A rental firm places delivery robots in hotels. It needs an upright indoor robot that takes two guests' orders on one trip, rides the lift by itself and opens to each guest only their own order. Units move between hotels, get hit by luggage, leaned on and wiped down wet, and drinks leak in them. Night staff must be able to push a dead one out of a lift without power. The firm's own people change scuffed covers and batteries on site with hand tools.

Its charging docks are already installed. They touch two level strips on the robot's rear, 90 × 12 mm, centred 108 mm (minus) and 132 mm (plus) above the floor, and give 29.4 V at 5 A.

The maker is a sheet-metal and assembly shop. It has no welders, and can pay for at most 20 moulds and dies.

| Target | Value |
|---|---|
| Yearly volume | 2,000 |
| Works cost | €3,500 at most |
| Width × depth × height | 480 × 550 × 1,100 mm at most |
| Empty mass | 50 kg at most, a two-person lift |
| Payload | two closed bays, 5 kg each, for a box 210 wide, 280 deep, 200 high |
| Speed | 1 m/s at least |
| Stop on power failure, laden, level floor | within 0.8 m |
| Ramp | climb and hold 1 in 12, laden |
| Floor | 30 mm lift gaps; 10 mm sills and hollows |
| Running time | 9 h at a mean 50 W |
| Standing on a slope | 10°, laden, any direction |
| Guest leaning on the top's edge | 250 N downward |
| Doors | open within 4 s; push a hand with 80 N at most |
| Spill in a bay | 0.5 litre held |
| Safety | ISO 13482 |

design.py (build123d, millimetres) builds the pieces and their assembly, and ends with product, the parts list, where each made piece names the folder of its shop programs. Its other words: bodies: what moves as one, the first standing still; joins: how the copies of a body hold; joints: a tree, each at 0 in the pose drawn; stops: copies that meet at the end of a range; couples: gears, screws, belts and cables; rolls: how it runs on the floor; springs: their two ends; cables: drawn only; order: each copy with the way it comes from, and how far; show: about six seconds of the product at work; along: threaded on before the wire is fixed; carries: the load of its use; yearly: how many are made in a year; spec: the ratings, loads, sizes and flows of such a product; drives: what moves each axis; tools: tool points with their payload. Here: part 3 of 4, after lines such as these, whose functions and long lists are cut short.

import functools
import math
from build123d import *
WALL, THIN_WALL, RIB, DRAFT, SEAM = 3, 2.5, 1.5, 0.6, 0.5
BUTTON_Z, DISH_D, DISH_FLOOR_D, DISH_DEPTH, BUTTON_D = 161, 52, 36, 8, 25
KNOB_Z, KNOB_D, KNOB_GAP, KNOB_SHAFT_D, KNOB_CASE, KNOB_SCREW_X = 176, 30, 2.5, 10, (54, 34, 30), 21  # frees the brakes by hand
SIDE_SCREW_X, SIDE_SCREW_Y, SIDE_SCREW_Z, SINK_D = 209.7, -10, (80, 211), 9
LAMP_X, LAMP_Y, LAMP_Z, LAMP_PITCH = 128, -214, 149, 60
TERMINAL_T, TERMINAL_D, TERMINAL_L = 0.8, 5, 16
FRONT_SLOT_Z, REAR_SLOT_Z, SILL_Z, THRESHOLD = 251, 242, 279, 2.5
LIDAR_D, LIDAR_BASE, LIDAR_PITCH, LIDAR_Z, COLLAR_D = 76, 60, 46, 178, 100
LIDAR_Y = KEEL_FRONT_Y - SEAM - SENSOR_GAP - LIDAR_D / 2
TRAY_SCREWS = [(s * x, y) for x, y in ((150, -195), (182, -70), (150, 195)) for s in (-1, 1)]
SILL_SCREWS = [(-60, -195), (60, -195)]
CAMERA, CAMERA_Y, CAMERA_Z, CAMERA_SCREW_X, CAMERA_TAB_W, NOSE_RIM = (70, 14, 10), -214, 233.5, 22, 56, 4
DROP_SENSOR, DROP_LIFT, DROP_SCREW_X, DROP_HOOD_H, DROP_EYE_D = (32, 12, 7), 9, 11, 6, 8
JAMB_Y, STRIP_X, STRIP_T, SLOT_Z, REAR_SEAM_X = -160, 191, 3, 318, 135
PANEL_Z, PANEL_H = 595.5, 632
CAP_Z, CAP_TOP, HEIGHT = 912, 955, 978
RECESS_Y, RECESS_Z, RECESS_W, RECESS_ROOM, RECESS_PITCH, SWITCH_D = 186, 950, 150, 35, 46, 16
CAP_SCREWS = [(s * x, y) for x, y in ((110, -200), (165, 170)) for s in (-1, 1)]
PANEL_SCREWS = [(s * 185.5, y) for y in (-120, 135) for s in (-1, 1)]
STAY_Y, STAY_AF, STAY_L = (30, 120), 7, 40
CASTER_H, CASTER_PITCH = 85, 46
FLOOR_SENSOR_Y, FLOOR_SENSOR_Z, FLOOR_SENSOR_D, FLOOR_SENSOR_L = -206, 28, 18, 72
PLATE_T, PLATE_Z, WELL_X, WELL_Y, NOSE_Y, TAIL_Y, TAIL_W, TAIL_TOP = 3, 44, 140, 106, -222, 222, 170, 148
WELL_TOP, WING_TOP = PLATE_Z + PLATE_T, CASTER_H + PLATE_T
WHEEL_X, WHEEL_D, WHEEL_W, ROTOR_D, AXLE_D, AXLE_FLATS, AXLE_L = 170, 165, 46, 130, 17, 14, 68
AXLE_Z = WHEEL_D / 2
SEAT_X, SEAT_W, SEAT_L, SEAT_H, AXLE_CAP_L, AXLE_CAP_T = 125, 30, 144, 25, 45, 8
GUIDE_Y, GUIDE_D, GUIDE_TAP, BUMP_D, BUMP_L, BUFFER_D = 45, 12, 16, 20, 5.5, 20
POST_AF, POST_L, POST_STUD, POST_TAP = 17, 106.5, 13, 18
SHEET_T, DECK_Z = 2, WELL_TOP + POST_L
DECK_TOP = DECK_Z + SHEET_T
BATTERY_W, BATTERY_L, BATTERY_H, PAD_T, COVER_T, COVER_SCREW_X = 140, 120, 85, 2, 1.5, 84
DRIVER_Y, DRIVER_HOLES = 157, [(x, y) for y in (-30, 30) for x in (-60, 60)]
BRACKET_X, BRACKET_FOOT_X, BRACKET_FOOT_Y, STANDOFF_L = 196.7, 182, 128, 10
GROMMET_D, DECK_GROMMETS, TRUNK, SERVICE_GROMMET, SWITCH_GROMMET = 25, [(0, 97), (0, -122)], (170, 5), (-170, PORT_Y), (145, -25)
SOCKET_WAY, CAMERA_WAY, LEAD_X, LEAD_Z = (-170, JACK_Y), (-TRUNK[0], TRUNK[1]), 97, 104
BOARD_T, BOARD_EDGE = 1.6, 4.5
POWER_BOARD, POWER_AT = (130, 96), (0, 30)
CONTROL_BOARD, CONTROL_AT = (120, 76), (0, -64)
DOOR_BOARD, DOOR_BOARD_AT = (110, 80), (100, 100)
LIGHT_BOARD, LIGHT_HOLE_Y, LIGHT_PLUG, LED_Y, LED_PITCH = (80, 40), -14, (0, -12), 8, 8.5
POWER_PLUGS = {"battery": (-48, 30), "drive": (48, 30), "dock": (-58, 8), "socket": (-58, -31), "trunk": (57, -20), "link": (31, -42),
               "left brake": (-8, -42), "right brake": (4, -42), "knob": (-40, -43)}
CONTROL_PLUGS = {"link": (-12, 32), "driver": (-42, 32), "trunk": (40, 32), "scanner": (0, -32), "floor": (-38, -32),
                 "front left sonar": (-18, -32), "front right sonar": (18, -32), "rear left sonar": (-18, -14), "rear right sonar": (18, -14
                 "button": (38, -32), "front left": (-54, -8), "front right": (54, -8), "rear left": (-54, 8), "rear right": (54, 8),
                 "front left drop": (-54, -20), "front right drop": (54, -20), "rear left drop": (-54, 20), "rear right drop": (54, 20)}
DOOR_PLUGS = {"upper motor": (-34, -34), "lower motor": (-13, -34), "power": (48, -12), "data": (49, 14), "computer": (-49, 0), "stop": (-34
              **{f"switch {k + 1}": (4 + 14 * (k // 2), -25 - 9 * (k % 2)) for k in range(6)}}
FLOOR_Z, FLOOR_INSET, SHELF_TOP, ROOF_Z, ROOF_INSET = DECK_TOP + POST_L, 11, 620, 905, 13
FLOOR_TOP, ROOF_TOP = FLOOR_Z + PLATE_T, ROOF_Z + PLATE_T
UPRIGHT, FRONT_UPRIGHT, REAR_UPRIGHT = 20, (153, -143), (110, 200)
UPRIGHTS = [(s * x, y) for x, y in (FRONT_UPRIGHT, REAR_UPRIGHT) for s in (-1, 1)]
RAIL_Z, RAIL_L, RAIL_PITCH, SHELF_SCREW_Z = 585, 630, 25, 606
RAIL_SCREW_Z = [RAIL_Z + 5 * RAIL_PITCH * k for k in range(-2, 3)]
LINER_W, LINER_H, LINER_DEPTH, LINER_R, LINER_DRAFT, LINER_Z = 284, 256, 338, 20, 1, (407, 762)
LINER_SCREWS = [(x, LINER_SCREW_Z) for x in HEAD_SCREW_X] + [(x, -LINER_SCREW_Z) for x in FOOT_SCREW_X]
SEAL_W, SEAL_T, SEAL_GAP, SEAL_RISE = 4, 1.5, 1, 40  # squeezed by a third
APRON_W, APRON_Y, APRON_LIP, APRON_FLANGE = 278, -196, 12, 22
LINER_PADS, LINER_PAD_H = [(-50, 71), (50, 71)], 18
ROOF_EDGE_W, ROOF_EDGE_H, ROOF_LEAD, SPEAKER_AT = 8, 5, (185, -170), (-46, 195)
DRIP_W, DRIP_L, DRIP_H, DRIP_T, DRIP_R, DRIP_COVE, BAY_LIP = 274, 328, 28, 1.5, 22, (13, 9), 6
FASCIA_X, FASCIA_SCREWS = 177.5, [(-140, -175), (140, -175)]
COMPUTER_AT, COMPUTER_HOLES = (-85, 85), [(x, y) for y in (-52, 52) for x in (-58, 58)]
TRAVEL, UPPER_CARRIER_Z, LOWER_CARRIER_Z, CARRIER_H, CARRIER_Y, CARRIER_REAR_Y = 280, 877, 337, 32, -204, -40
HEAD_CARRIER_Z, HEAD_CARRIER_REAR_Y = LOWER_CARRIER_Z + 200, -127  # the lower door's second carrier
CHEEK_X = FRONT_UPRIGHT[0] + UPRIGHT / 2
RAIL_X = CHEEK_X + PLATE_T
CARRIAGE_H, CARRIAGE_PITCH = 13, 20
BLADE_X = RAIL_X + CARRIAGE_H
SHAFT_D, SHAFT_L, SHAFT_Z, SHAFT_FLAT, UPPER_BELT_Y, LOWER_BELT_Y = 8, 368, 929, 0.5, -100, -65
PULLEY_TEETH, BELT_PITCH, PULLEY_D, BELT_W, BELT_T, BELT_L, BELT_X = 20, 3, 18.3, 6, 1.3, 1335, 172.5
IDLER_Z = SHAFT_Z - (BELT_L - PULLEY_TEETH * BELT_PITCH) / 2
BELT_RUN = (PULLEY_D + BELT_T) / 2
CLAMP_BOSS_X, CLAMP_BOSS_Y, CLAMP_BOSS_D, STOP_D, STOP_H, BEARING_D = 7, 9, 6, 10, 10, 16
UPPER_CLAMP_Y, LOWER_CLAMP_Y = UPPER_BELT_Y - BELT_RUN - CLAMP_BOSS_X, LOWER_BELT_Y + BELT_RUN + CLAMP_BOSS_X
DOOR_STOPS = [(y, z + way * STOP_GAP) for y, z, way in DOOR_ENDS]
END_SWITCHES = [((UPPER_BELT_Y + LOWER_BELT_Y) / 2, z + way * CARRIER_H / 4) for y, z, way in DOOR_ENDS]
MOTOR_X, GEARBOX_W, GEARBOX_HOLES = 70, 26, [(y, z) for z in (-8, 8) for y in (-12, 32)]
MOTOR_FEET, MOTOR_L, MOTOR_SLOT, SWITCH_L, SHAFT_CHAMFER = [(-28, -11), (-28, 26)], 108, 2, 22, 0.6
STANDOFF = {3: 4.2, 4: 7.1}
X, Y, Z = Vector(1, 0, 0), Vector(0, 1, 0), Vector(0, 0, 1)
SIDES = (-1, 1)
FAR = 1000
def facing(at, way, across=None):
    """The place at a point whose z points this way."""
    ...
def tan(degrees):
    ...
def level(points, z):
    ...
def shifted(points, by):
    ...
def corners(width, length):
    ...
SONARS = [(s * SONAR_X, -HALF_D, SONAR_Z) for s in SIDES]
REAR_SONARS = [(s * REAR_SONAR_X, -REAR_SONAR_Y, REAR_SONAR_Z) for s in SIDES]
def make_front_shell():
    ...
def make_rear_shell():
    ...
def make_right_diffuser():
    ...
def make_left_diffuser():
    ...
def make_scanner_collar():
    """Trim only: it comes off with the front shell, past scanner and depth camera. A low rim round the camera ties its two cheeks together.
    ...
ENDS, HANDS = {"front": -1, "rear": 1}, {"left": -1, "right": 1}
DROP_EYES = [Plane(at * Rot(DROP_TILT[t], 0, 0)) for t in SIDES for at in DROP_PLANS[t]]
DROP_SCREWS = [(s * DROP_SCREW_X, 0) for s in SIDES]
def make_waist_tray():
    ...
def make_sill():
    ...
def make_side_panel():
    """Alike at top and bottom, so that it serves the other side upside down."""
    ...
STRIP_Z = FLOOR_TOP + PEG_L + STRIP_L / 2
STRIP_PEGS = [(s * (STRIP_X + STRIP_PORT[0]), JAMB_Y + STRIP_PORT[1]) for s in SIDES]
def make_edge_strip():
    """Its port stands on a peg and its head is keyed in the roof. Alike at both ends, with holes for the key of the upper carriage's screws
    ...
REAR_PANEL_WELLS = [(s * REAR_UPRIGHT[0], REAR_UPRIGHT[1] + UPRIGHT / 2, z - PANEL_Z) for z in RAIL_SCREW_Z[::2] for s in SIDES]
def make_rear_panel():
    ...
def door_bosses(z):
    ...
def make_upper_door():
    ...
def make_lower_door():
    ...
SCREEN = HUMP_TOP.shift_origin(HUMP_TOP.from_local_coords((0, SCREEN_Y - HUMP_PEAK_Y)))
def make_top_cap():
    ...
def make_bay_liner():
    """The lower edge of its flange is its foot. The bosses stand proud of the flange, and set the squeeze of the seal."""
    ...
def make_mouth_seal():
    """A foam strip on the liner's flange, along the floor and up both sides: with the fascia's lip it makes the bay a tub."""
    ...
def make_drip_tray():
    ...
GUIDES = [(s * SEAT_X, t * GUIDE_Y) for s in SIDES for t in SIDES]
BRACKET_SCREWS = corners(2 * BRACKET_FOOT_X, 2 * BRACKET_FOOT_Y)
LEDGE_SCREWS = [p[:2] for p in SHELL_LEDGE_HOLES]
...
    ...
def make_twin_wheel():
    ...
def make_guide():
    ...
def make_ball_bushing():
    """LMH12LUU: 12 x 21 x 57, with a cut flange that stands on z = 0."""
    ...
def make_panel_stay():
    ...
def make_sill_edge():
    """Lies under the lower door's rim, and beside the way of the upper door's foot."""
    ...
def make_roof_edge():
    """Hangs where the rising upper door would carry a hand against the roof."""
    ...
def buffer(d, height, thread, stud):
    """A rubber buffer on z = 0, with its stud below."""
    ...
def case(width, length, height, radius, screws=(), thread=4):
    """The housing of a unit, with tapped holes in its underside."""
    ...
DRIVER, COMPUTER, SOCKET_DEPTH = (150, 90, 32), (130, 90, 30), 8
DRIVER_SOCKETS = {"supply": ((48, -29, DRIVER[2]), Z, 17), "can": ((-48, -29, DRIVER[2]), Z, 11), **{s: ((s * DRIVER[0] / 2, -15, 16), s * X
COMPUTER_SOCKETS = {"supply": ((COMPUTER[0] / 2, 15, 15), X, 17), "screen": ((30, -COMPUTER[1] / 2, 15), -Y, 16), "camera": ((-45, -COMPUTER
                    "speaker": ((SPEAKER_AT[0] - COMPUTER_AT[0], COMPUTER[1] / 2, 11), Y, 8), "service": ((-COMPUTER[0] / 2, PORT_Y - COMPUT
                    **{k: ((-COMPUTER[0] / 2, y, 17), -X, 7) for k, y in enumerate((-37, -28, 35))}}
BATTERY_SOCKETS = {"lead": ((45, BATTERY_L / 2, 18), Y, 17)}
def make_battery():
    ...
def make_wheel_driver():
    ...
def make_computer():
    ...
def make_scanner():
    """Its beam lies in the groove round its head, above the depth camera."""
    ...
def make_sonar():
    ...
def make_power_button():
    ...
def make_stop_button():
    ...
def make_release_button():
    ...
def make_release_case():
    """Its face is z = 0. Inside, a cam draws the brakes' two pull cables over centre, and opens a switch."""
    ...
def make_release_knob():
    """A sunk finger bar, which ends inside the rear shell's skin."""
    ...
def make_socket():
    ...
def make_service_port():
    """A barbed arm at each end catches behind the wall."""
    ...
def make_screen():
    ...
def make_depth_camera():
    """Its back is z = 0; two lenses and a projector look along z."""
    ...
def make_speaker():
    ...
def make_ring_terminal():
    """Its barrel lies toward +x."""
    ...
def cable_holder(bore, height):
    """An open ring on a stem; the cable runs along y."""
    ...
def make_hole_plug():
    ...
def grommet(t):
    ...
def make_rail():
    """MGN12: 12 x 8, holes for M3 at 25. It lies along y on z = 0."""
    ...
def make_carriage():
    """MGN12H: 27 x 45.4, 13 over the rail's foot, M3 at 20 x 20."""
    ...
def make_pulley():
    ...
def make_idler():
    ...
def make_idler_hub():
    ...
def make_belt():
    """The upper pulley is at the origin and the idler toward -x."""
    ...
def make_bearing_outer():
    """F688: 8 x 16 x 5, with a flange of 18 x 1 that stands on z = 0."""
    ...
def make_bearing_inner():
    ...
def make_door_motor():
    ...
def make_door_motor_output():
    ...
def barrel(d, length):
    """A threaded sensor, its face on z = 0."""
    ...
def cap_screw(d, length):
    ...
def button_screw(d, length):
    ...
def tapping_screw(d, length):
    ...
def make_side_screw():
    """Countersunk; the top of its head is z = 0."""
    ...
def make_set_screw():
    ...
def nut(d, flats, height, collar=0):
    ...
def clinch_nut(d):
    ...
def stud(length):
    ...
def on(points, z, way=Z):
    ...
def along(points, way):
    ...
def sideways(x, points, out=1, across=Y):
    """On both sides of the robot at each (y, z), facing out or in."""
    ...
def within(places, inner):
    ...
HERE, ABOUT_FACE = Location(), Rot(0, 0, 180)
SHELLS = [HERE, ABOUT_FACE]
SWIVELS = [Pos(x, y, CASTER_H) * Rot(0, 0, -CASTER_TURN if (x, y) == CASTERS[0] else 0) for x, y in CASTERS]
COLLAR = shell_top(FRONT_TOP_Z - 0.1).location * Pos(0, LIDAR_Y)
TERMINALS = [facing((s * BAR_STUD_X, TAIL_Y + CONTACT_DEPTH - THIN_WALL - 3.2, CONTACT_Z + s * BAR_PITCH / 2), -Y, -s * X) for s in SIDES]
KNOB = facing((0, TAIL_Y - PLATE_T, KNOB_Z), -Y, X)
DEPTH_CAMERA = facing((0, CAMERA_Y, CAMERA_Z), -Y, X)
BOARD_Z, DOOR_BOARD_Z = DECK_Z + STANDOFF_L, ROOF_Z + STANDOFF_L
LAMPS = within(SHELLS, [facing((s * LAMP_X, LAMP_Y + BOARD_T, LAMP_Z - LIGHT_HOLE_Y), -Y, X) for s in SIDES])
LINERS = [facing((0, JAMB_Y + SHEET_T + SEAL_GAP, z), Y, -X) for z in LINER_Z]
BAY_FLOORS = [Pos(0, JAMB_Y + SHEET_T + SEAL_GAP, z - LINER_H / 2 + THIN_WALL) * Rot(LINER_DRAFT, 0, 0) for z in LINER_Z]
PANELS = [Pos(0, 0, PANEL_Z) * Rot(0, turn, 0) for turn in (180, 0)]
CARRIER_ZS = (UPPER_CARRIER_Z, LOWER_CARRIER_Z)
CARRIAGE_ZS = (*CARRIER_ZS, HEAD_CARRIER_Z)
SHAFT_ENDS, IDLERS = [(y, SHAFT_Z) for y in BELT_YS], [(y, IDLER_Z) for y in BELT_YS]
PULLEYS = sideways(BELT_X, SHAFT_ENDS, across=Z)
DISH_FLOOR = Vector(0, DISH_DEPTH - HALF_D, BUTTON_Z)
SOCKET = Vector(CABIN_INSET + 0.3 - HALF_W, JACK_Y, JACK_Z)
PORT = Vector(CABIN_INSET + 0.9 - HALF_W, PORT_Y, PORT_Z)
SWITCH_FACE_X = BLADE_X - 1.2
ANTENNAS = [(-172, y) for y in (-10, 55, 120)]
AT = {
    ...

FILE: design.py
    "Scanner screw": on(shifted(corners(LIDAR_PITCH, LIDAR_PITCH), (0, LIDAR_Y)), LIDAR_Z - SHEET_T, -Z),
    "Scanner bracket screw": on(LIDAR_SCREWS, DECK_TOP + SHEET_T),
    "Right shell bracket": [Pos(BRACKET_X, 0, WING_TOP)],
    "Left shell bracket": [Pos(-BRACKET_X, 0, WING_TOP) * ABOUT_FACE],
    "Shell standoff": sideways(BRACKET_X, [(SIDE_SCREW_Y, z) for z in SIDE_SCREW_Z]),
    "Shell bracket screw": on(BRACKET_SCREWS, WING_TOP + SHEET_T),
    "Front shell": [HERE],
    "Rear shell": [ABOUT_FACE],
    "Side screw": sideways(SIDE_SCREW_X, [(SIDE_SCREW_Y, z) for z in SIDE_SCREW_Z]),
    "Shell screw": on(LEDGE_SCREWS, CASTER_H - 2.3, -Z) + along([Vector(p) + Y * THIN_WALL for p in TAIL_SCREWS], Y),
    "Right diffuser": SHELLS,
    "Left diffuser": SHELLS,
    "Light board": LAMPS,
    "Light board screw": within(LAMPS, on(LIGHT_HOLES, 0, -Z)),
    "Scanner collar": [COLLAR],
    "Depth camera": [DEPTH_CAMERA],
    "Camera screw": within([DEPTH_CAMERA], on(CAMERA_SCREWS, -SHEET_T, -Z)),
    "Sonar": along(SONARS, Y) + within([ABOUT_FACE], along(REAR_SONARS, Y)),
    "Power button": along([DISH_FLOOR], -Y),
    "Power button nut": along([DISH_FLOOR + Y * WALL], Y),
    "Floor plate": [Pos(0, 0, FLOOR_Z)],
    "Floor nut": on(SILL_SCREWS + FASCIA_SCREWS, FLOOR_Z, -Z),
    "Panel peg": on(PANEL_SCREWS + STRIP_PEGS, FLOOR_TOP),
    "Panel peg screw": on(PANEL_SCREWS + STRIP_PEGS, FLOOR_Z, -Z),
    "Pad nut": on(LINER_PADS, FLOOR_Z, -Z) + on(LINER_PADS, SHELF_TOP - SHEET_T, -Z),
    "Liner pad": on(LINER_PADS, FLOOR_TOP) + on(LINER_PADS, SHELF_TOP),
    "Cabin grommet": on(FLOOR_GROMMETS, FLOOR_Z) + on(ROOF_GROMMETS, ROOF_Z),
    "Upright": [facing((*p, FLOOR_TOP), Z, way) for p, way in zip(UPRIGHTS, (-X, X, Y, Y))],
    "Upright screw": on(UPRIGHTS, FLOOR_Z, -Z) + on(UPRIGHTS, ROOF_TOP),
    "Waist tray": [HERE],
    "Drop sensor": [eye.offset(WALL).location for eye in DROP_EYES],
    "Drop sensor screw": within([eye.location for eye in DROP_EYES], on(DROP_SCREWS, 0, -Z)),
    "Tray screw": on(TRAY_SCREWS, FLOOR_TOP),
    "Charging socket": along([SOCKET], -X),
    "Socket nut": along([SOCKET + X * (WALL + 0.3)], X),
    "Service port": [facing(PORT, -X, Y)],
    "Shelf": [Pos(0, 0, SHELF_TOP)],
    "Trunk clip": [facing((SHELF_X, TRUNK[1] + 1, SHELF_SCREW_Z), X, Y)],
    "Panel stay": sideways(SHELF_X, STAYS),
    "Stay screw": sideways(SHELF_X - SHEET_T, STAYS, -1),
    "Stay buffer": sideways(SHELF_X + STAY_L, STAYS),
    "Shelf screw": [facing((*at, SHELF_SCREW_Z), way) for at, way in SHELF_SCREWS],
    "Drive cheek": [facing((x, 0, 0), X, Y) for x in (-RAIL_X, CHEEK_X)],
    "Cheek nut": sideways(CHEEK_X, DOOR_STOPS, -1),
    "Door buffer": sideways(RAIL_X, DOOR_STOPS),
    "End switch": along([(SWITCH_FACE_X, y, z) for y, z in END_SWITCHES], -X),

    "End switch nut": along([(CHEEK_X, y, z) for y, z in END_SWITCHES], -X),
    "Bearing outer ring": sideways(RAIL_X, SHAFT_ENDS),
    "Bearing inner ring": sideways(RAIL_X, SHAFT_ENDS),
    "Idler hub": sideways(BELT_X, IDLERS),
    "Idler": sideways(BELT_X, IDLERS),
    "Idler screw": sideways(BELT_X + 5.5, IDLERS),
    "Idler nut": sideways(CHEEK_X, IDLERS, -1),
    "Rail": sideways(RAIL_X, [(FRONT_UPRIGHT[1], RAIL_Z)]),
    "Rail screw": sideways(RAIL_X + 3.5, [(FRONT_UPRIGHT[1], z) for z in RAIL_SCREW_Z]),
    "Carriage": sideways(RAIL_X, [(FRONT_UPRIGHT[1], z) for z in CARRIAGE_ZS]),
    "Roof plate": [Pos(0, 0, ROOF_Z)],
    "Roof nut": on(ROOF_NUTS, ROOF_Z, -Z),
    "Roof edge": [HERE],
    "Speaker": on([SPEAKER_AT], ROOF_TOP, -Z),
    "Computer": on([COMPUTER_AT], ROOF_TOP),
    "Computer screw": on(COMPUTER_SCREWS, ROOF_TOP + SHEET_T),
    "Bay liner": LINERS,
    "Mouth seal": LINERS,
    "Drip tray": within(BAY_FLOORS, [Pos(0, DRIP_L / 2 + 1)]),
    "Fascia": [HERE],
    "Apron": [HERE],
    "Fascia nut": on(FASCIA_SCREWS, ROOF_Z - SHEET_T, -Z),
    "Fascia screw": on(FASCIA_SCREWS, FLOOR_TOP + SHEET_T) + on(FASCIA_SCREWS, ROOF_TOP),
    "Liner screw": along([(x, JAMB_Y - SHEET_T * (0 < APRON_Z - z - dz < APRON_FLANGE), z + dz) for z in LINER_Z for x, dz in LINER_SCREWS], -Y),
    "Sill": [HERE],
    "Sill screw": on(SILL_SCREWS, FLOOR_TOP + THIN_WALL),
    "Sill edge": [HERE],
    "Motor bracket": MOTORS,
    "Door motor": MOTORS,
    "Door motor output": MOTORS,
    "Gearbox screw": within(MOTORS, along([(-GEARBOX_W / 2 - SHEET_T, y, z) for y, z in GEARBOX_HOLES], -X)),
    "Motor bracket screw": on(MOTOR_SCREWS, ROOF_TOP + SHEET_T),
    "Cross shaft": within(MOTORS, [Pos(-MOTOR_X, 0)]),
    "Pulley": PULLEYS,
    "Set screw": within(MOTORS, [Pos(x - MOTOR_X, 0, SHAFT_FIT / 2 + 4 if x < 0 else SHAFT_D / 2 - SHAFT_FLAT + 4) for x in (-PULLEY_SCREW_X, HUB_SCREW_X, PULLEY_SCREW_X)]),
    "Belt": PULLEYS,
    "Belt clamp": [facing((s * BLADE_X, y + t * BELT_RUN, z), -s * X, t * Y) for s in SIDES for y, z, t in zip(BELT_YS, CARRIER_ZS, SIDES)],
    "Clamp screw": sideways(BLADE_X + SHEET_T, [(y, z + t * CLAMP_BOSS_Y) for y, z in zip((UPPER_CLAMP_Y, LOWER_CLAMP_Y), CARRIER_ZS) for t in SIDES]),
    "Carrier": [Pos(0, 0, z) for z in CARRIER_ZS],
    "Head carrier": [Pos(0, 0, HEAD_CARRIER_Z)],
    "Carriage screw": sideways(BLADE_X + SHEET_T, [(y, z + dz) for z in CARRIAGE_ZS for y, dz in CARRIAGE_SCREWS]),
    "Upper door": [HERE],
    "Lower door": [HERE],
    "Door screw": along([Vector(p) + Y * SHEET_T for z in CARRIAGE_ZS for p in door_bosses(z)], Y),
    "Side panel": PANELS,
    "Edge strip": [Pos(s * STRIP_X, JAMB_Y, STRIP_Z) * Rot(0, 90 - 90 * s, 0) for s in SIDES],
    "Side panel screw": on(PANEL_SCREWS, ROOF_TOP + THIN_WALL),
    "Rear panel": [Pos(0, 0, PANEL_Z)],
    "Rear panel screw": along([Vector(p) + (0, THIN_WALL, PANEL_Z) for p in REAR_PANEL_WELLS], Y),
    "Top cap": [HERE],
    "Cap screw": on(CAP_SCREWS, ROOF_TOP + THIN_WALL),
    "Hole plug": on(CAP_SCREWS, CAP_TOP),
    "Screen": [SCREEN.location],
    "Stop button": on([(0, RECESS_Y)], RECESS_Z),
    "Release button": on([(RECESS_PITCH, RECESS_Y)], RECESS_Z),
    "Button nut": on([(0, RECESS_Y), (RECESS_PITCH, RECESS_Y)], RECESS_Z - WALL, -Z),
    "Antenna": on(ANTENNAS, CAP_TOP - WALL, -Z),
}


def copies(name, piece):
    return [at * piece for at in AT[name]]


if __name__ == "__main__":
    assembly = Compound(children=[
        *copies("Bottom plate", make_bottom_plate()),  # Bottom plate
        *copies("Plate nut M4", clinch_nut(4)),  # Plate nut M4
        *copies("Caster plate", make_caster_plate()),  # Caster plate
        *copies("Caster body", make_caster_body()),  # Caster body
        *copies("Twin wheel", make_twin_wheel()),  # Twin wheel
        *copies("Caster screw", cap_screw(5, 8)),  # Caster screw
        *copies("Floor sensor", barrel(FLOOR_SENSOR_D, FLOOR_SENSOR_L)),  # Floor sensor
        *copies("Floor sensor nut", nut(FLOOR_SENSOR_D, 24, 4)),  # Floor sensor nut
        *copies("Guide", make_guide()),  # Guide
        *copies("Guide screw", button_screw(6, 16)),  # Guide screw
        *copies("Bump stop", make_bump_stop()),  # Bump stop
        *copies("Axle seat", make_axle_seat()),  # Axle seat
        *copies("Ball bushing", make_ball_bushing()),  # Ball bushing
        *copies("Bushing screw", cap_screw(4, 10)),  # Bushing screw
        *copies("Axle cap", make_axle_cap()),  # Axle cap
        *copies("Axle bolt", cap_screw(5, 35)),  # Axle bolt
        *copies("Hub stator", make_hub_stator()),  # Hub stator
        *copies("Hub rotor", make_hub_rotor()),  # Hub rotor
        *copies("Hub bearing", make_hub_bearing()),  # Hub bearing
        *copies("Tyre", make_tyre()),  # Tyre
        *copies("Spring", make_spring()),  # Spring
        *copies("Contact block", make_contact_block()),  # Contact block
        *copies("Contact bar", make_contact_bar()),  # Contact bar
        *copies("Contact stud", stud(15)),  # Contact stud
        *copies("Contact nut", nut(4, 7, 3.2)),  # Contact nut
        *copies("Ring terminal", make_ring_terminal()),  # Ring terminal
        *copies("Terminal nut", nut(4, 7, 3.2, 1.8)),  # Terminal nut
        *copies("Contact block screw", tapping_screw(3.5, 13)),  # Contact block screw
        *copies("Release case", make_release_case()),  # Release case
        *copies("Release knob", make_release_knob()),  # Release knob
        *copies("Release case screw", button_screw(4, 10)),  # Release case screw
        *copies("Wheel driver", make_wheel_driver()),  # Wheel driver
        *copies("Driver screw", button_screw(4, 10)),  # Driver screw
        *copies("Lead clip", cable_holder(6.2, LEAD_Z - WING_TOP)),  # Lead clip
        *copies("Battery", make_battery()),  # Battery
        *copies("Battery pad", case(100, 100, PAD_T, 2)),  # Battery pad
        *copies("Battery cover", make_battery_cover()),  # Battery cover
        *copies("Cover nut", clinch_nut(4)),  # Cover nut
        *copies("Cover screw", button_screw(4, 8)),  # Cover screw
        *copies("Battery hatch", make_battery_hatch()),  # Battery hatch
        *copies("Hatch screw", button_screw(4, 10)),  # Hatch screw
        *copies("Post", make_post()),  # Post
        *copies("Post screw", button_screw(8, 16)),  # Post screw
        *copies("Post nut", nut(8, 13, 6.8, 2.4)),  # Post nut
        *copies("Deck", make_deck()),  # Deck
        *copies("Deck nut", clinch_nut(4)),  # Deck nut
        *copies("Deck grommet", grommet(SHEET_T)),  # Deck grommet
        *copies("Board standoff", ring(STANDOFF[3], 3, STANDOFF_L)),  # Board standoff
        *copies("Power board", make_power_board()),  # Power board
        *copies("Control board", make_control_board()),  # Control board
        *copies("Door board", make_door_board()),  # Door board
        *copies("Board screw", cap_screw(3, 6)),  # Board screw
        *copies("Scanner bracket", make_scanner_bracket()),  # Scanner bracket
        *copies("Scanner", make_scanner()),  # Scanner
        *copies("Scanner screw", button_screw(3, 8)),  # Scanner screw
        *copies("Scanner bracket screw", button_screw(4, 8)),  # Scanner bracket screw
        *copies("Right shell bracket", make_right_shell_bracket()),  # Right shell bracket
        *copies("Left shell bracket", make_left_shell_bracket()),  # Left shell bracket
        *copies("Shell standoff", ring(STANDOFF[4], 4, STANDOFF_L)),  # Shell standoff
        *copies("Shell bracket screw", button_screw(4, 8)),  # Shell bracket screw
        *copies("Front shell", make_front_shell()),  # Front shell
        *copies("Rear shell", make_rear_shell()),  # Rear shell
        *copies("Side screw", make_side_screw()),  # Side screw
        *copies("Shell screw", button_screw(4, 10)),  # Shell screw
        *copies("Right diffuser", make_right_diffuser()),  # Right diffuser
        *copies("Left diffuser", make_left_diffuser()),  # Left diffuser
        *copies("Light board", make_light_board()),  # Light board
        *copies("Light board screw", tapping_screw(2.9, 9.5)),  # Light board screw
        *copies("Scanner collar", make_scanner_collar()),  # Scanner collar
        *copies("Depth camera", make_depth_camera()),  # Depth camera
        *copies("Camera screw", button_screw(3, 8)),  # Camera screw
        *copies("Sonar", make_sonar()),  # Sonar
        *copies("Power button", make_power_button()),  # Power button
        *copies("Power button nut", nut(BUTTON_D, 30, 3)),  # Power button nut
        *copies("Floor plate", make_floor_plate()),  # Floor plate
        *copies("Floor nut", clinch_nut(4)),  # Floor nut
        *copies("Panel peg", make_panel_peg()),  # Panel peg
        *copies("Panel peg screw", button_screw(4, 10)),  # Panel peg screw
        *copies("Pad nut", clinch_nut(6)),  # Pad nut
        *copies("Liner pad", buffer(BUFFER_D, LINER_PAD_H, 6, 8)),  # Liner pad
        *copies("Cabin grommet", grommet(PLATE_T)),  # Cabin grommet
        *copies("Upright", make_upright()),  # Upright
        *copies("Upright screw", button_screw(6, 16)),  # Upright screw
        *copies("Waist tray", make_waist_tray()),  # Waist tray
        *copies("Drop sensor", case(*DROP_SENSOR, 2, DROP_SCREWS, 3)),  # Drop sensor
        *copies("Drop sensor screw", button_screw(3, 8)),  # Drop sensor screw
        *copies("Tray screw", tapping_screw(2.9, 9.5)),  # Tray screw
        *copies("Charging socket", make_socket()),  # Charging socket
        *copies("Socket nut", nut(8, 13, 4)),  # Socket nut
        *copies("Service port", make_service_port()),  # Service port
        *copies("Shelf", make_shelf()),  # Shelf
        *copies("Trunk clip", cable_holder(15, TRUNK[0] - SHELF_X)),  # Trunk clip
        *copies("Panel stay", make_panel_stay()),  # Panel stay
        *copies("Stay screw", button_screw(4, 8)),  # Stay screw
        *copies("Stay buffer", buffer(STOP_D, STOP_H, 4, 6)),  # Stay buffer
        *copies("Shelf screw", button_screw(4, 8)),  # Shelf screw
        *copies("Drive cheek", make_drive_cheek()),  # Drive cheek
        *copies("Cheek nut", clinch_nut(4)),  # Cheek nut
        *copies("Door buffer", buffer(STOP_D, STOP_H, 4, 6)),  # Door buffer
        *copies("End switch", barrel(8, SWITCH_L)),  # End switch
        *copies("End switch nut", nut(8, 13, 4)),  # End switch nut
        *copies("Bearing outer ring", make_bearing_outer()),  # Bearing outer ring
        *copies("Bearing inner ring", make_bearing_inner()),  # Bearing inner ring
        *copies("Idler hub", make_idler_hub()),  # Idler hub
        *copies("Idler", make_idler()),  # Idler
        *copies("Idler screw", button_screw(5, 25)),  # Idler screw
        *copies("Idler nut", nut(5, 8, 4.7, 1.5)),  # Idler nut
        *copies("Rail", make_rail()),  # Rail
        *copies("Rail screw", cap_screw(3, 12)),  # Rail screw
        *copies("Carriage", make_carriage()),  # Carriage
        *copies("Roof plate", make_roof_plate()),  # Roof plate
        *copies("Roof nut", clinch_nut(4)),  # Roof nut
        *copies("Roof edge", make_roof_edge()),  # Roof edge
        *copies("Speaker", make_speaker()),  # Speaker
        *copies("Computer", make_computer()),  # Computer
        *copies("Computer screw", button_screw(4, 8)),  # Computer screw
        *copies("Bay liner", make_bay_liner()),  # Bay liner
        *copies("Mouth seal", make_mouth_seal()),  # Mouth seal
        *copies("Drip tray", make_drip_tray()),  # Drip tray
        *copies("Fascia", make_fascia()),  # Fascia
        *copies("Apron", make_apron()),  # Apron
        *copies("Fascia nut", clinch_nut(4)),  # Fascia nut
        *copies("Fascia screw", button_screw(4, 8)),  # Fascia screw
        *copies("Liner screw", tapping_screw(3.5, 13)),  # Liner screw
        *copies("Sill", make_sill()),  # Sill
        *copies("Sill screw", button_screw(4, 8)),  # Sill screw
        *copies("Sill edge", make_sill_edge()),  # Sill edge
        *copies("Motor bracket", make_motor_bracket()),  # Motor bracket
        *copies("Door motor", make_door_motor()),  # Door motor
        *copies("Door motor output", make_door_motor_output()),  # Door motor output
        *copies("Gearbox screw", button_screw(4, 8)),  # Gearbox screw
        *copies("Motor bracket screw", button_screw(4, 8)),  # Motor bracket screw
        *copies("Cross shaft", make_cross_shaft()),  # Cross shaft
        *copies("Pulley", make_pulley()),  # Pulley
        *copies("Set screw", make_set_screw()),  # Set screw
        *copies("Belt", make_belt()),  # Belt
        *copies("Belt clamp", make_belt_clamp()),  # Belt clamp
        *copies("Clamp screw", tapping_screw(2.9, 9.5)),  # Clamp screw
        *copies("Carrier", make_carrier()),  # Carrier
        *copies("Head carrier", make_head_carrier()),  # Head carrier
        *copies("Carriage screw", button_screw(3, 5)),  # Carriage screw
        *copies("Upper door", make_upper_door()),  # Upper door
        *copies("Lower door", make_lower_door()),  # Lower door
        *copies("Door screw", tapping_screw(4.2, 13)),  # Door screw
        *copies("Side panel", make_side_panel()),  # Side panel
        *copies("Edge strip", make_edge_strip()),  # Edge strip
        *copies("Side panel screw", button_screw(4, 8)),  # Side panel screw
        *copies("Rear panel", make_rear_panel()),  # Rear panel
        *copies("Rear panel screw", button_screw(3, 8)),  # Rear panel screw
        *copies("Top cap", make_top_cap()),  # Top cap
        *copies("Cap screw", button_screw(4, 8)),  # Cap screw
        *copies("Hole plug", make_hole_plug()),  # Hole plug
        *copies("Screen", make_screen()),  # Screen
        *copies("Stop button", make_stop_button()),  # Stop button
        *copies("Release button", make_release_button()),  # Release button
        *copies("Button nut", nut(SWITCH_D, 19, 3)),  # Button nut
        *copies("Antenna", case(15, 60, 1, 2)),  # Antenna
    ])


STANDARD = {
    "CLINCH M4": ["Plate nut M4", "Deck nut", "Floor nut", "Cheek nut", "Roof nut", "Cover nut", "Fascia nut"],
    "CLINCH M6": ["Pad nut"],
    "ISO10511 M4": ["Terminal nut"],
    "ISO7040 M5": ["Idler nut"],
    "ISO7040 M8": ["Post nut"],
    "ISO10642 M4x10": ["Side screw"],
    "ISO4026 M4x4": ["Set screw"],
    "ISO4032 M4": ["Contact nut"],
    "ISO4035 M8x1": ["Socket nut", "End switch nut"],
    "ISO4762 M3x12": ["Rail screw"],
    "ISO4762 M3x6": ["Board screw"],
    "ISO4762 M4x10": ["Bushing screw"],
    "ISO4762 M5x35": ["Axle bolt"],
    "ISO4762 M5x8": ["Caster screw"],
    "ISO7380 M3x5": ["Carriage screw"],
    "ISO7380 M3x8": ["Scanner screw", "Camera screw", "Drop sensor screw", "Rear panel screw"],
    "ISO7380 M4x10": ["Driver screw", "Shell screw", "Hatch screw", "Panel peg screw", "Release case screw"],
    "ISO7380 M4x8": ["Cover screw", "Scanner bracket screw", "Shell bracket screw", "Shelf screw", "Computer screw", "Fascia screw", "Sill screw", "Gearbox screw", "Motor bracket screw", "Side panel screw", "Cap screw", "Stay screw"],
    "ISO7380 M5x25": ["Idler screw"],
    "ISO7380 M6x16": ["Upright screw", "Guide screw"],
    "ISO7380 M8x16": ["Post screw"],
    "JACK 5.5x2.1": ["Charging socket"],
    "STANDOFF M3x10": ["Board standoff"],
    "STANDOFF M4x10": ["Shell standoff"],
    "STUD M4x15": ["Contact stud"],
    "TAPPING 2.9x9.5": ["Light board screw", "Tray screw", "Clamp screw"],
    "TAPPING 3.5x13": ["Contact block screw", "Liner screw"],
    "TAPPING 4.2x13": ["Door screw"],
}


def every(*names, where=lambda p: True):
    """The copies of these pieces, or those of them that stand somewhere."""
    return [f"{name}-{k + 1}" for name in names for k, at in enumerate(AT[name]) if where(at.position)]


def low(p):
    return p.Z < RAIL_Z


def high(p):
    return p.Z > RAIL_Z


def joined(names, host, how, where=lambda p: True):
    return [[copy, host, how] for copy in every(*names, where=where)]


def paired(name, host, how):
    """Each copy is joined to its share of the host's copies, in their order."""
    share = len(AT[name]) // len(AT[host])
    return [[copy, f"{host}-{k // share + 1}", how] for k, copy in enumerate(every(name))]


def put(names, way=None, travel=60):
    return {"put": names, "from": [round(v, 3) for v in way], "travel": travel} if way else {"put": names}


def fit(*names, where=lambda p: True, travel=40, back=False):
    """Steps for pieces that go in along their own axis, one for each direction."""
    steps = {}
    for name in names:
        for k, at in enumerate(AT[name]):
            if where(at.position):
                way = Plane(at).z_dir * (-1 if back else 1)
                steps.setdefault((name, *(round(v, 3) for v in way)), []).append(f"{name}-{k + 1}")
    return [put(group, key[1:], travel) for key, group in steps.items()]


def aside(name, steps, way, travel):
    """A group that is built on the bench, and then put in."""
    return [{"group": name, "steps": steps}, put([f"@{name}"], way, travel)]


def made(material, finish, **more):
    return {"material": material, "finish": finish, **more}


def unit(name, finish, grams, material="steel", **more):
    return {"bought": name, "finish": finish, "material": material, "grams": grams, **more}


def thread(male, d, pitch, start, end):
    return {"male": male, "d": d, "pitch": pitch, "from": list(start), "to": list(end)}


def tapped(points, way, d, pitch, depth):
    return [thread(False, d, pitch, p, Vector(p) + way * depth) for p in points]


WHITE, NAVY, BLACK, GREY, DARK_POWDER = "#f1f1f3 plastic", "#272c5e paint", "#131316 plastic", "#c4c6c3 plastic", "#303236 paint"
STEEL, PLATE_STEEL, TURNING_STEEL, SHEET_ALUMINIUM = "steel DC01", "structural steel S355", "free-cutting steel 11SMnPb30", "aluminium 5052-H32"
HUB = "6.5 inch brushless hub motor 24 V 160 W, 8 N m, with encoder and spring-applied brake 24 V 11 W, 4 N m, with pull-cable release"
HAND_RELEASE = "quarter-turn brake release for two pull cables, over-centre, with NC switch"
CASTER = "twin-wheel swivel castor 65 mm, 40 kg"
DOOR_MOTOR = "worm gear motor 24 V 20 W, 30:1, 100 rpm, hollow shaft, with Hall encoder"
IDLER, BEARING = "idler pulley HTD 3M 20 teeth with ball bearings", "flanged ball bearing F688-2RS"

MADE = {
    **{name: made("ABS", WHITE) for name in ("Front shell", "Rear shell", "Waist tray", "Sill", "Top cap")},
    **{name: made("ABS", NAVY) for name in ("Side panel", "Rear panel", "Upper door", "Lower door")},
    **{name: made("PC", "#ffffff plastic") for name in ("Right diffuser", "Left diffuser")},
    **{name: made(STEEL, "zinc steel") for name in ("Deck", "Battery cover", "Right shell bracket", "Left shell bracket", "Carrier", "Head carrier", "Motor bracket")},
    **{name: made(PLATE_STEEL, "zinc steel") for name in ("Floor plate", "Axle cap")},
    **{name: made(SHEET_ALUMINIUM, "aluminium") for name in ("Shelf", "Drive cheek", "Scanner bracket")},
    **{name: made(SHEET_ALUMINIUM, "#f1f1f3 paint") for name in ("Roof plate", "Fascia", "Apron")},
    **{name: made("FR4", "green") for name in ("Power board", "Control board", "Door board", "Light board")},
    "Scanner collar": made("ABS", BLACK),
    "Bay liner": made("ABS", "#d9dadc plastic"),
    "Drip tray": made("PP", "#8d9094 plastic"),
    "Contact block": made("PA6-GF30 V0", BLACK),
    "Contact bar": made("brass C260", "nickel"),
    "Belt clamp": made("PA6-GF30", BLACK),
    "Bump stop": made("rubber NR", "black rubber"),
    "Spring": made("spring steel", "blackened steel"),
    "Axle seat": made("aluminium 6061-T6", "aluminium"),
    "Bottom plate": made(PLATE_STEEL, DARK_POWDER),
    "Battery hatch": made(STEEL, DARK_POWDER),
    "Panel peg": made(TURNING_STEEL, "zinc steel"),
    "Post": made(TURNING_STEEL, "zinc steel", threads=[thread(True, 8, 1.25, (0, 0, POST_L + POST_RELIEF_L), (0, 0, POST_L + POST_STUD)), *tapped([(0, 0, 0)], Z, 8, 1.25, POST_TAP)]),
    "Upright": made("aluminium 6063-T6", "aluminium"),
    "Edge strip": made("aluminium 6063-T6", "#f1f1f3 paint"),
    "Cross shaft": made("stainless steel 303", "stainless steel"),
}

BOUGHT = {
    "Hub stator": unit(HUB, "steel", 1750),
    "Hub rotor": unit(HUB, "#2a2b2e paint", 950, "aluminium"),
    "Hub bearing": unit(HUB, "steel", 40),
    "Tyre": unit(HUB, "black rubber", 420, "TPU"),
    "Caster plate": unit(CASTER, "zinc steel", 170, threads=tapped(level(corners(CASTER_PITCH, CASTER_PITCH), 0), -Z, 5, 0.8, CASTER_PLATE_T)),
    "Caster body": unit(CASTER, "#9a9d9c plastic", 110, "PA6"),
    "Twin wheel": unit(CASTER, GREY, 100, "PA6"),
    "Guide": unit(f"linear shaft {GUIDE_D} h6 x {POST_L}, hardened and ground, both ends tapped M6", "steel", 87, threads=tapped([(0, 0, 0)], Z, 6, 1, GUIDE_TAP) + tapped([(0, 0, POST_L)], -Z, 6, 1, GUIDE_TAP)),
    "Ball bushing": unit("flanged linear ball bushing LMH12LUU", "steel", 100),
    "Liner pad": unit("rubber buffer 20 x 18, M6 stud", "black rubber", 13, "rubber", threads=[thread(True, 6, 1, (0, 0, 0), (0, 0, -8))]),
    **dict.fromkeys(("Door buffer", "Stay buffer"), unit("rubber buffer 10 x 10, M4 stud", "black rubber", 2, "rubber", threads=[thread(True, 4, 0.7, (0, 0, 0), (0, 0, -6))])),
    "Panel stay": unit(f"hexagon spacer M4 x {STAY_L}", "nickel", 12, "brass", threads=tapped([(0, 0, 0)], Z, 4, 0.7, STOP_H) + tapped([(0, 0, STAY_L)], -Z, 4, 0.7, STOP_H)),
    "Battery": unit("lithium-ion battery pack 25.2 V 20 Ah with protection board, fuse and thermistor", "#2469b8 plastic", 2600, "PVC"),
    "Battery pad": unit("self-adhesive foam pad 100 x 100 x 3", "black rubber", 4, "foam"),
    "Mouth seal": unit(f"self-adhesive closed-cell EPDM foam strip {SEAL_W} x {SEAL_T}", "black rubber", 1, "foam"),
    "Release case": unit(HAND_RELEASE, "zinc steel", 130, "zinc", threads=tapped(level(KNOB_HOLES, 0), Z, 4, 0.7, 8)),
    "Release knob": unit(HAND_RELEASE, GREY, 20, "PA6"),
    "Wheel driver": unit("two-axis servo driver 24 V, 15 A and 30 A peak an axis, CAN, with enable input", "#26282b paint", 450, "aluminium", threads=tapped(level(DRIVER_HOLES, 0), Z, 4, 0.7, 8)),
    "Computer": unit("fanless computer 12 V 15 W with Wi-Fi, 4G, lift radio, CAN and audio amplifier", "#3b3e44 paint", 480, "aluminium"),
    "Scanner": unit("planar lidar 12 V 3 W, 25 m", BLACK, 260, "PC", threads=tapped(level(corners(LIDAR_PITCH, LIDAR_PITCH), 0), Z, 3, 0.5, 8)),
    "Sonar": unit("ultrasonic sensor 14 mm, 5 V", "#3c4044 plastic", 6, "ABS"),
    "Floor sensor": unit("optical cliff sensor M18, 5 V", "#55585c plastic", 35, "ABS", threads=[thread(True, FLOOR_SENSOR_D, 1, (0, 0, 10), (0, 0, FLOOR_SENSOR_L))]),
    "Floor sensor nut": unit("sensor nut M18x1", BLACK, 2, "PA6", threads=tapped([(0, 0, 0)], Z, FLOOR_SENSOR_D, 1, 4)),
    "End switch": unit("inductive proximity switch M8, 2 mm, 12 V", "nickel", 8, "brass", threads=[thread(True, 8, 1, (0, 0, 0), (0, 0, SWITCH_L))]),
    "Drop sensor": unit("laser time-of-flight range sensor 12 V, 4 m, 2 degree beam, 100 Hz pulse-width output", BLACK, 6, "ABS", threads=tapped(level(DROP_SCREWS, 0), Z, 3, 0.5, DROP_SENSOR[2])),
    "Sill edge": unit("pressure-sensitive safety edge 14 x 4, 8k2 end resistor, self-adhesive", WHITE, 30, "TPE"),
    "Roof edge": unit("pressure-sensitive safety edge 8 x 5, 8k2 end resistor, self-adhesive", WHITE, 20, "TPE"),
    "Power button": unit("momentary push button 25 mm, 30 V, with 12 V lamp", "#c8283c plastic", 35, "PC", threads=[thread(True, BUTTON_D, 1, (0, 0, 0), (0, 0, -14))]),
    "Power button nut": unit("panel nut M25x1", "nickel", 6, "brass", threads=tapped([(0, 0, 0)], Z, BUTTON_D, 1, 3)),
    "Stop button": unit("emergency stop switch 16 mm, latching, two NC contacts, 24 V 3 A", "#c0281e plastic", 25, "PC", threads=[thread(True, SWITCH_D, 1, (0, 0, 0), (0, 0, -12))]),
    "Release button": unit("push button 16 mm, one NO contact, 24 V 3 A", "stainless steel", 16, threads=[thread(True, SWITCH_D, 1, (0, 0, 0), (0, 0, -12))]),
    "Button nut": unit("panel nut M16x1", "nickel", 3, "brass", threads=tapped([(0, 0, 0)], Z, SWITCH_D, 1, 3)),
    "Service port": unit("snap-in USB socket", "#8b8d90 plastic", 6, "ABS"),
    "Screen": unit("10.1 inch touch display 12 V 5 W with cover glass", "#0c0d10 plastic", 420, "glass"),
    "Depth camera": unit("USB depth camera module 5 V 2 W, 87 x 58 degrees", BLACK, 25, "aluminium", threads=tapped(level(CAMERA_SCREWS, 0), Z, 3, 0.5, 8)),
    "Speaker": unit("loudspeaker 36 mm, 4 ohm 3 W", BLACK, 22),
    "Antenna": unit("self-adhesive antenna 60 x 15", BLACK, 2, "PET"),
    "Ring terminal": unit("crimp ring terminal M4, 2.5 mm2", "tin", 1, "copper"),
    "Lead clip": unit("self-adhesive cable holder 6 mm, 16 high", BLACK, 1, "PA6"),
    "Trunk clip": unit("self-adhesive cable holder 15 mm, 27 high", BLACK, 2, "PA6"),
    "Hole plug": unit("hole plug 11.5 mm", WHITE, 0.4, "TPE"),
    "Deck grommet": unit("grommet 25 x 2", "black rubber", 2, "rubber"),
    "Cabin grommet": unit("grommet 25 x 3", "black rubber", 2, "rubber"),
    "Rail": unit("linear rail MGN12 x 630", "steel", 410),
    "Carriage": unit("ball carriage MGN12H", "steel", 54, threads=tapped(level(corners(CARRIAGE_PITCH, CARRIAGE_PITCH), CARRIAGE_H), -Z, 3, 0.5, 3.5)),
    "Pulley": unit("timing pulley HTD 3M, 20 teeth, bore 8", "aluminium", 9, "aluminium", threads=tapped([(SHAFT_D / 2, 0, PULLEY_SCREW_X - BELT_X)], X, 4, 0.7, 4)),
    "Idler": unit(IDLER, "aluminium", 7, "aluminium"),
    "Idler hub": unit(IDLER, "steel", 4),
    "Belt": unit(f"timing belt HTD {BELT_L}-3M-{BELT_W}", "black rubber", 20, "rubber"),
    "Bearing outer ring": unit(BEARING, "steel", 3),
    "Bearing inner ring": unit(BEARING, "steel", 1.5),
    "Door motor": unit(DOOR_MOTOR, "zinc steel", 360, threads=tapped([(-GEARBOX_W / 2, y, z) for y, z in GEARBOX_HOLES], X, 4, 0.7, 8)),
    "Door motor output": unit(DOOR_MOTOR, "steel", 25, threads=tapped([(HUB_SCREW_X - MOTOR_X, 0, SHAFT_D / 2)], Z, 4, 0.7, 4)),
}

DOORS = {"upper": (high, UPPER_BELT_Y, UPPER_CARRIER_Z, -1), "lower": (low, LOWER_BELT_Y, LOWER_CARRIER_Z, 1)}
CASTER_NAMES = [f"{end} {hand} caster" for end in ENDS for hand in HANDS]
HUB_PARTS = ("Hub stator", "Hub rotor", "Hub bearing", "Tyre")
BODIES, JOINTS, STOPS, COUPLES, DRIVES = {"frame": []}, [], [], [], []


def hinge(name, on_body, at, axis, **more):
    return {"name": name, "type": "hinge", "on": on_body, "moves": name, "at": list(at), "axis": list(axis), **more}


def beside(s):
    return lambda p: p.X * s > 0


def axle_at(x):
    return "left axle" if x < 0 else "right axle"


# The controller keeps to 1.2 m/s forward, 1 m/s down ramps, 0.3 m/s in reverse and 0.5 m/s2; it takes a jolt on its accelerometer, or a rise in wheel current, as a contact and stops
for k, (hand, s) in enumerate(HANDS.items(), 1):
    axle, wheel, guide = f"{hand} axle", f"{hand} wheel", 2 * k - 1
    BODIES[axle] = every("Axle seat", "Ball bushing", "Bushing screw", "Axle cap", "Axle bolt", "Hub stator", "Spring", where=beside(s))
    # An axle's load is the floor, which holds its tyre up against the springs
    JOINTS.append({"name": axle, "type": "slide", "on": "frame", "moves": axle, "at": [s * SEAT_X, 0, AXLE_Z], "axis": list(Z), "range": [-DROOP, BUMP], "holds_by": "load"})
    STOPS += [{"joint": axle, "at": at, "between": [f"Ball bushing-{guide}", f"Bump stop-{n}"]} for at, n in ((-DROOP, guide), (BUMP, guide + len(GUIDES)))]
    BODIES[wheel] = every(*HUB_PARTS[1:], where=beside(s))
    JOINTS.append(hinge(wheel, axle, (s * WHEEL_X, 0, AXLE_Z), X))
    DRIVES.append({"joint": wheel, "by": [f"Hub stator-{k}", f"Hub rotor-{k}"], "rated": 8, "peak": 15, "speed": 1200, "brake": True})

# A quarter turn of the knob in the tail draws both brakes off without power, so that a dead robot can be rolled away
BODIES["hand release"] = ["Release knob-1"]

JOINTS.append(hinge("hand release", "frame", KNOB.position, Y, range=[0, 90], holds_by=["Release case-1", "Release knob-1"]))

for k, (name, at) in enumerate(zip(CASTER_NAMES, SWIVELS), 1):
    BODIES[name], BODIES[f"{name} wheels"] = [f"Caster body-{k}"], [f"Twin wheel-{k}"]
    JOINTS += [hinge(name, "frame", at.position, Z), hinge(f"{name} wheels", name, (at * Pos(CASTER_AXLE)).position, Plane(at).x_dir)]

# The doors share their rails: each has its whole range while the other is shut, and the controller opens one at a time
# Without power, a door is freed under the cap: the set screw in its gearbox's hub points up while the door is shut, and lets the shaft go when slackened
for k, (name, (at_level, y, z, way)) in enumerate(DOORS.items(), 1):
    door, shaft = f"{name} door", f"{name} shaft"
    BODIES[door] = [f"{door.capitalize()}-1", *every("Carrier", "Head carrier", "Door screw", "Carriage", "Carriage screw", "Belt clamp", "Clamp screw", where=at_level)]
    BODIES[shaft] = every("Cross shaft", "Pulley", "Set screw", "Bearing inner ring", "Door motor output", where=lambda p: abs(p.Y - y) < 1)
    JOINTS += [{"name": door, "type": "slide", "on": "frame", "moves": door, "at": [BLADE_X, FRONT_UPRIGHT[1], z], "axis": list(way * Z), "range": [0, TRAVEL]},
               hinge(shaft, "frame", (0, y, SHAFT_Z), X)]
    STOPS += [{"joint": door, "at": at, "between": [f"Belt clamp-{k}", f"Door buffer-{2 * k - 1 + end}"]} for end, at in enumerate((0, TRAVEL))]
    # The force runs the other way, from motor to shaft to belts to door
    COUPLES.append({"follows": shaft, "drive": door, "ratio": 360 / (PULLEY_TEETH * BELT_PITCH), "between": [f"Pulley-{k}", f"Belt clamp-{k}"], "belt": f"Belt-{k}"})
    DRIVES.append({"joint": door, "by": [f"Door motor-{k}", f"Door motor output-{k}"], "rated": 50, "peak": 50, "speed": 100, "brake": True})  # the brake is the self-locking worm
    for n, (hand, s) in zip((k, k + 2), HANDS.items()):
        idler = f"{name} {hand} idler"
        BODIES[idler] = [f"Idler-{n}"]
        JOINTS.append(hinge(idler, "frame", (s * BELT_X, y, IDLER_Z), X))
        COUPLES.append({"follows": idler, "drive": shaft, "between": [f"Idler-{n}", f"Pulley-{n}"], "belt": f"Belt-{n}"})

# Clinch nuts, standoffs and studs hold by a knurl and an undercut that the sheet flows into, and hole plugs by their ribs; all are drawn plain
JOINS = [
    *joined(["Plate nut M4"], "Bottom plate-1", "press"),
    *[[copy, f"Guide-{k % len(GUIDES) + 1}", "press"] for k, copy in enumerate(every("Bump stop"))],
    *paired("Contact stud", "Contact bar", "press"),
    ["Battery pad-1", "Battery-1", "glue"],
    *joined(["Cover nut"], "Battery cover-1", "press"),
    *joined(["Lead clip"], "Bottom plate-1", "glue"),
    ["Trunk clip-1", "Shelf-1", "glue"],
    *joined(["Deck nut", "Board standoff"], "Deck-1", "press", low),
    *joined(["Shell standoff"], "Left shell bracket-1", "press", beside(-1)),
    *joined(["Shell standoff"], "Right shell bracket-1", "press", beside(1)),
    *[[f"{hand} diffuser-{k}", shell, "glue"] for hand in ("Right", "Left") for k, shell in ((1, "Front shell-1"), (2, "Rear shell-1"))],
    ["Scanner collar-1", "Front shell-1", "glue"],
    *joined(["Sonar"], "Front shell-1", "glue", lambda p: p.Y < 0),
    *joined(["Sonar"], "Rear shell-1", "glue", lambda p: p.Y > 0),
    ["Service port-1", "Waist tray-1", "snap"],
    *joined(["Floor nut", "Pad nut"], "Floor plate-1", "press", low),
    *joined(["Pad nut"], "Shelf-1", "press", high),
    *paired("Cheek nut", "Drive cheek", "press"),
    *paired("Bearing outer ring", "Drive cheek", "press"),
    *joined(["Roof nut", "Board standoff"], "Roof plate-1", "press", high),
    *joined(["Fascia nut"], "Fascia-1", "press"),
    *paired("Drip tray", "Bay liner", "rests"),
    # These are stuck on by double-sided tape
    *paired("Mouth seal", "Bay liner", "glue"),
    ["Sill edge-1", "Sill-1", "glue"],
    *joined(["Roof edge", "Speaker"], "Roof plate-1", "glue"),
    *joined(["Screen", "Antenna"], "Top cap-1", "glue"),
    *joined(["Hole plug"], "Top cap-1", "press"),
]


def hub_steps(k, s):
    here = beside(s)
    return aside(f"hub {k}", [put([f"Axle seat-{k}"]), *fit("Ball bushing", where=here, travel=60, back=True), *fit("Bushing screw", where=here), put(every(*HUB_PARTS, where=here), -Z, 200),
                              put([f"Axle cap-{k}"], -Z, 120), *fit("Axle bolt", where=here, travel=110)], Z, 200)


def cheek_steps(k, s):
    here = beside(s)
    units = [put([f"{a}-{n}", f"{b}-{n}"], s * X, 30) for a, b in (("Bearing outer ring", "Bearing inner ring"), ("Idler hub", "Idler")) for n in (2 * k - 1, 2 * k)]
    return [*aside(f"cheek {k}", [put([f"Drive cheek-{k}"]), *fit("Cheek nut", "Door buffer", where=here), *units, *fit("Idler screw", "Idler nut", "End switch", "End switch nut", where=here)], Z, 680),
            put([f"Rail-{k}"], Z, 680), *fit("Rail screw", where=here),
            *[put(every("Carriage", where=lambda p: here(p) and abs(p.Z - z) < 1), Z, FAR - z) for z in sorted(CARRIAGE_ZS)]]


def motor_steps(k, s):
    lane = lambda p: abs(p.X - s * MOTOR_X) < MOTOR_X
    return [*aside(f"door motor {k}", [put([f"Motor bracket-{k}"]), put([f"Door motor-{k}", f"Door motor output-{k}"], s * X)], Z, 80),
            put([f"Cross shaft-{k}"], s * X, 400), *fit("Gearbox screw", "Motor bracket screw", where=lane, travel=20)]


def liner_steps(k):
    return aside(f"liner {k}", [put([f"Bay liner-{k}"]), put([f"Mouth seal-{k}"], -Y, 20)], Y, 40)


def in_channel(p):
    return high(p) and p.Y < FRONT_UPRIGHT[1]


def shell_steps(k, name, way, more):
    end = lambda p: p.Y * way.Y > 0
    lights = [put([f"Right diffuser-{k}", f"Left diffuser-{k}"], -way, 30), put(every("Light board", where=end), -way, 30), *fit("Light board screw", where=end)]
    return aside(name.lower(), [put([f"{name}-1"]), *lights, *fit("Sonar", where=end), *more], way, 280)


# Screws that clamp metal go in with medium thread locker, unless they have a lock nut. It would crack ABS: screws that bear on a cover have a nylon patch instead, and take 0.3 N m
# The rear panel's middle screws go in first; the four in its slots take 0.2 N m
# The guides' screws are tightened with the seats on them, and the upper carriages' with the hooks in their channels. The battery's lead is plugged into the power board last
ORDER = [
    put(["Bottom plate-1"]), *fit("Plate nut M4"),
    *[put([f"Caster plate-{k}", f"Caster body-{k}", *BODIES[f"{name} wheels"]], -Z, 100) for k, name in enumerate(CASTER_NAMES, 1)],
    *fit("Caster screw"), *fit("Floor sensor", "Floor sensor nut", travel=130),
    *aside("contacts", [put(["Contact block-1"]), *[step for k in (1, 2) for step in aside(f"bar {k}", [put([f"Contact bar-{k}"]), put([f"Contact stud-{2 * k - 1}", f"Contact stud-{2 * k}"], Y, 20)], Y, 20)],
                        *fit("Contact nut", "Ring terminal", "Terminal nut")], Y, 40),
    *fit("Contact block screw"), *fit("Wheel driver", "Driver screw", travel=120), put(["Release case-1", "Release knob-1"], Z), *fit("Release case screw"),
    *fit("Guide", "Guide screw", "Bump stop", where=lambda p: p.Z < AXLE_Z, travel=120),
    *hub_steps(1, -1), *hub_steps(2, 1), *fit("Spring", "Bump stop", where=lambda p: p.Z > AXLE_Z, travel=70),
    *fit("Lead clip"), *aside("battery cover", [put(["Battery cover-1"]), *fit("Cover nut")], Z, 160), *fit("Cover screw", travel=160),
    *fit("Post", "Post screw", where=lambda p: p.Z < DECK_Z, travel=160),
    *aside("deck", [put(["Deck-1"]), *fit("Deck nut", "Deck grommet"), *fit("Board standoff", where=low, back=True), *fit("Power board", "Control board", "Board screw", where=low),
                    *aside("scanner", [put(["Scanner bracket-1"]), *fit("Depth camera", "Camera screw"), *fit("Scanner", "Scanner screw", travel=80)], Z, 40), *fit("Scanner bracket screw", travel=100)], Z, 100),
    *fit("Post", "Guide screw", where=lambda p: p.Z > DECK_Z, travel=100),
    *aside("battery", [put(["Battery-1"]), *fit("Battery pad")], -Z, 140), put(["Battery hatch-1"], -Z), *fit("Hatch screw"),
    *[step for hand, s in HANDS.items() for step in aside(f"{hand} bracket", [put([f"{hand.capitalize()} shell bracket-1"]), *fit("Shell standoff", where=beside(s), back=True)], s * X, 60)],
    *fit("Shell bracket screw", travel=200),
    *aside("cabin floor", [put(["Floor plate-1"]), *fit("Floor nut", "Pad nut", "Panel peg", "Panel peg screw", "Liner pad", "Cabin grommet", "Upright", "Upright screw", where=low),
                           *aside("waist", [put(["Waist tray-1"]), *fit("Charging socket", "Socket nut", "Service port", "Drop sensor", "Drop sensor screw", travel=30)], -Z, 60),
                           *fit("Tray screw")], Z, 80),
    *fit("Post nut"),
    *aside("shelf", [put(["Shelf-1"]), *fit("Pad nut", "Liner pad", "Trunk clip", "Panel stay", "Stay screw", "Stay buffer", where=high)], Z, 340),
    *fit("Shelf screw"),
    {"group": "bays", "steps": [put(["Fascia-1"]), *fit("Fascia nut"), *liner_steps(1), *liner_steps(2), put(["Apron-1"], -Y), *fit("Liner screw")]},
    {"put": ["@bays"], "path": [[0, 0, SILL_Z - FLOOR_TOP + 4], [0, -420, 0]]}, *fit("Fascia screw", where=low),
    *cheek_steps(1, -1), *cheek_steps(2, 1),
    *fit("Sill", "Sill screw", "Sill edge"),
    *aside("roof", [put(["Roof plate-1"]), *fit("Board standoff", where=high, back=True), *fit("Roof nut", "Cabin grommet", "Computer", "Computer screw", "Door board", "Board screw", where=high),
                    put(["Speaker-1"], Z), put(["Roof edge-1"], -Z)], Z, 60),
    *fit("Upright screw", "Fascia screw", where=high), *motor_steps(1, -1), *motor_steps(2, 1), *fit("Pulley", "Set screw"),
    {"put": every("Belt"), "in_place": "wound"},  # each endless belt is fed through the roof and looped over pulley and idler
    *fit("Belt clamp", back=True),
    {"put": every("Drip tray"), "path": [[0, 0, BAY_LIP + APRON_LIP + 2], [0, -420, 0]]},
    *[step for name, at_level in (("Lower door", low), ("Upper door", high))
      for step in aside(name.lower(), [put([f"{name}-1"]), put(every("Carrier", "Head carrier", where=at_level), Y), *fit("Door screw", where=at_level)], -Y, 220)],
    *fit("Carriage screw", where=lambda p: not in_channel(p)), *fit("Clamp screw"), put(every("Edge strip"), Z, 680), *fit("Carriage screw", where=in_channel),
    *[{"put": [f"Side panel-{k}"], "path": [[0, 0, 8], [s * 100, 0, 0]]} for k, s in enumerate(SIDES, 1)],
    *fit("Side panel screw"), put(["Rear panel-1"], Y), *fit("Rear panel screw"),
    *aside("cap", [put(["Top cap-1"]), *fit("Screen", "Stop button", "Release button", "Button nut", "Antenna", travel=60)], Z, 80),
    *fit("Cap screw", "Hole plug", travel=80),
    *shell_steps(2, "Rear shell", Y, []),
    *shell_steps(1, "Front shell", -Y, [*fit("Power button", "Power button nut"), put(["Scanner collar-1"], Z, 20)]),
    *fit("Side screw", "Shell screw", travel=20),
]


def lead(d, finish, *corners, start="frame"):
    """A cable along these corners, each bent round at 3.4 diameters."""
    points = [Vector(p) for p in corners]
    ways = [(b - a).normalized() for a, b in zip(points, points[1:])]
    through = [(points[0], ways[0])]
    for p, a, b in zip(points[1:], ways, ways[1:]):
        radius, half = 3.4 * d, a.get_angle(b) / 2
        crown = p + (b - a).normalized() * radius * (1 / math.cos(math.radians(half)) - 1)
        through += [(p - a * radius * tan(half), a), (crown, (a + b).normalized()), (p + b * radius * tan(half), b)]
    through.append((points[-1], ways[-1]))
    return {"d": d, "finish": finish, "through": [["frame" if k else start, [round(v, 2) for v in p], [round(v, 4) for v in way]] for k, (p, way) in enumerate(through)]}


def riser(board_at, board_z, plugs, name, z):
    """From a board's socket straight up to z."""
    (x, y), = shifted([plugs[name]], board_at)
    return [(x, y, board_z + BOARD_T), (x, y, z)]


def outlet(place, sockets, name, length):
    """From the floor of a unit's socket straight out."""
    at, way, _ = sockets[name]
    return [place.position + at + way * k for k in (-SOCKET_DEPTH, length)]


power = functools.partial(riser, POWER_AT, BOARD_Z, POWER_PLUGS)
control = functools.partial(riser, CONTROL_AT, BOARD_Z, CONTROL_PLUGS)
doors = functools.partial(riser, DOOR_BOARD_AT, DOOR_BOARD_Z, DOOR_PLUGS)
driver = functools.partial(outlet, AT["Wheel driver"][0], DRIVER_SOCKETS)
computer = functools.partial(outlet, AT["Computer"][0], COMPUTER_SOCKETS)
battery = functools.partial(outlet, AT["Battery"][0], BATTERY_SOCKETS)
RED, DARK, PALE = "#b3261e plastic", "black rubber", "#8e9196 plastic"
LAMP_PLUG_Z = LAMP_Z - LIGHT_HOLE_Y + LIGHT_PLUG[1]
MINUS, PLUS = [(at * Pos(TERMINAL_L, 0, TERMINAL_D / 2)).position for at in TERMINALS]


def switch_lead(k, lane, *start):
    """From a switch up its own lane in the roof's grommet to the door board."""
    x, y, top = SWITCH_GROMMET[0] + 3.4 * lane[0], SWITCH_GROMMET[1] - 3.4 * lane[1], CAP_TOP - 7 - 4 * k
    return lead(3, DARK, *start, (x, y, Vector(start[-1]).Z), (x, y, top), *doors(f"switch {k + 1}", top)[::-1])


def hank(x, end, first, last):
    """Slack that lies folded over a wing, so that a shell can stand 200 off while its leads are plugged in."""
    return [(x, end * y, z) for y, z in ((118, first), (118, 95), (200, 95), (200, 123), (150, 123), (150, last))]


def drop_lead(at, name, s, t):
    """From the side of a drop sensor along the waist and down through a cable way. Its lowest bend hangs over the wheel, and drips there."""
    start, turn = [(at * Pos(s * t * (DROP_SENSOR[0] / 2 + k), -3.5, DROP_SENSOR[2] / 2)).position for k in (0, 16)]
    way = (s * (TRUNK[0] - 4), TRUNK[1] + t * 9)
    return lead(3, DARK, start, turn, (s * 128, t * 100, start.Z), (*way, 252), (*way, 190), (s * 100, -45 + t * 15, 218), *control(name, 218)[::-1])


def release_cable(s):
    """A sheathed pull cable from a motor's shaft to the hand release."""
    x, y, z = s * 78, -2.5, AXLE_Z + 4.5
    return lead(4, DARK, (s * (WHEEL_X - AXLE_L), y, z), (x, y, z), *level([(x, y), (x, 45), (s * 98, 75), (s * 98, 130)], 142),
                *[(s * x, TAIL_Y - PLATE_T - KNOB_CASE[2] / 2, KNOB_Z - 8) for x in (60, KNOB_CASE[0] / 2)], start=axle_at(s))


CAMERA_PLUG = (DEPTH_CAMERA * Pos(-28, -CAMERA[1] / 2, CAMERA[2] / 2)).position
ANTENNA_LOOPS = [(946, [(-188, 6), (-188, 150), (-158, 150)]), (941, [(-184, 67), (-184, 146), (-158, 146)]), (936, [(-184, 108), (-184, 10), (-164, 10)])]


def antenna_lead(k):
    (x, y), (z, loop) = ANTENNAS[k], ANTENNA_LOOPS[k]
    socket = computer(k, -COMPUTER[0] / 2 + COMPUTER_AT[0] - loop[-1][0])
    return lead(1.5, PALE, (x, y, CAP_TOP - WALL - 1), *level([(x, y), *loop, tuple(socket[1])[:2]], z - 0.5), *socket[::-1])
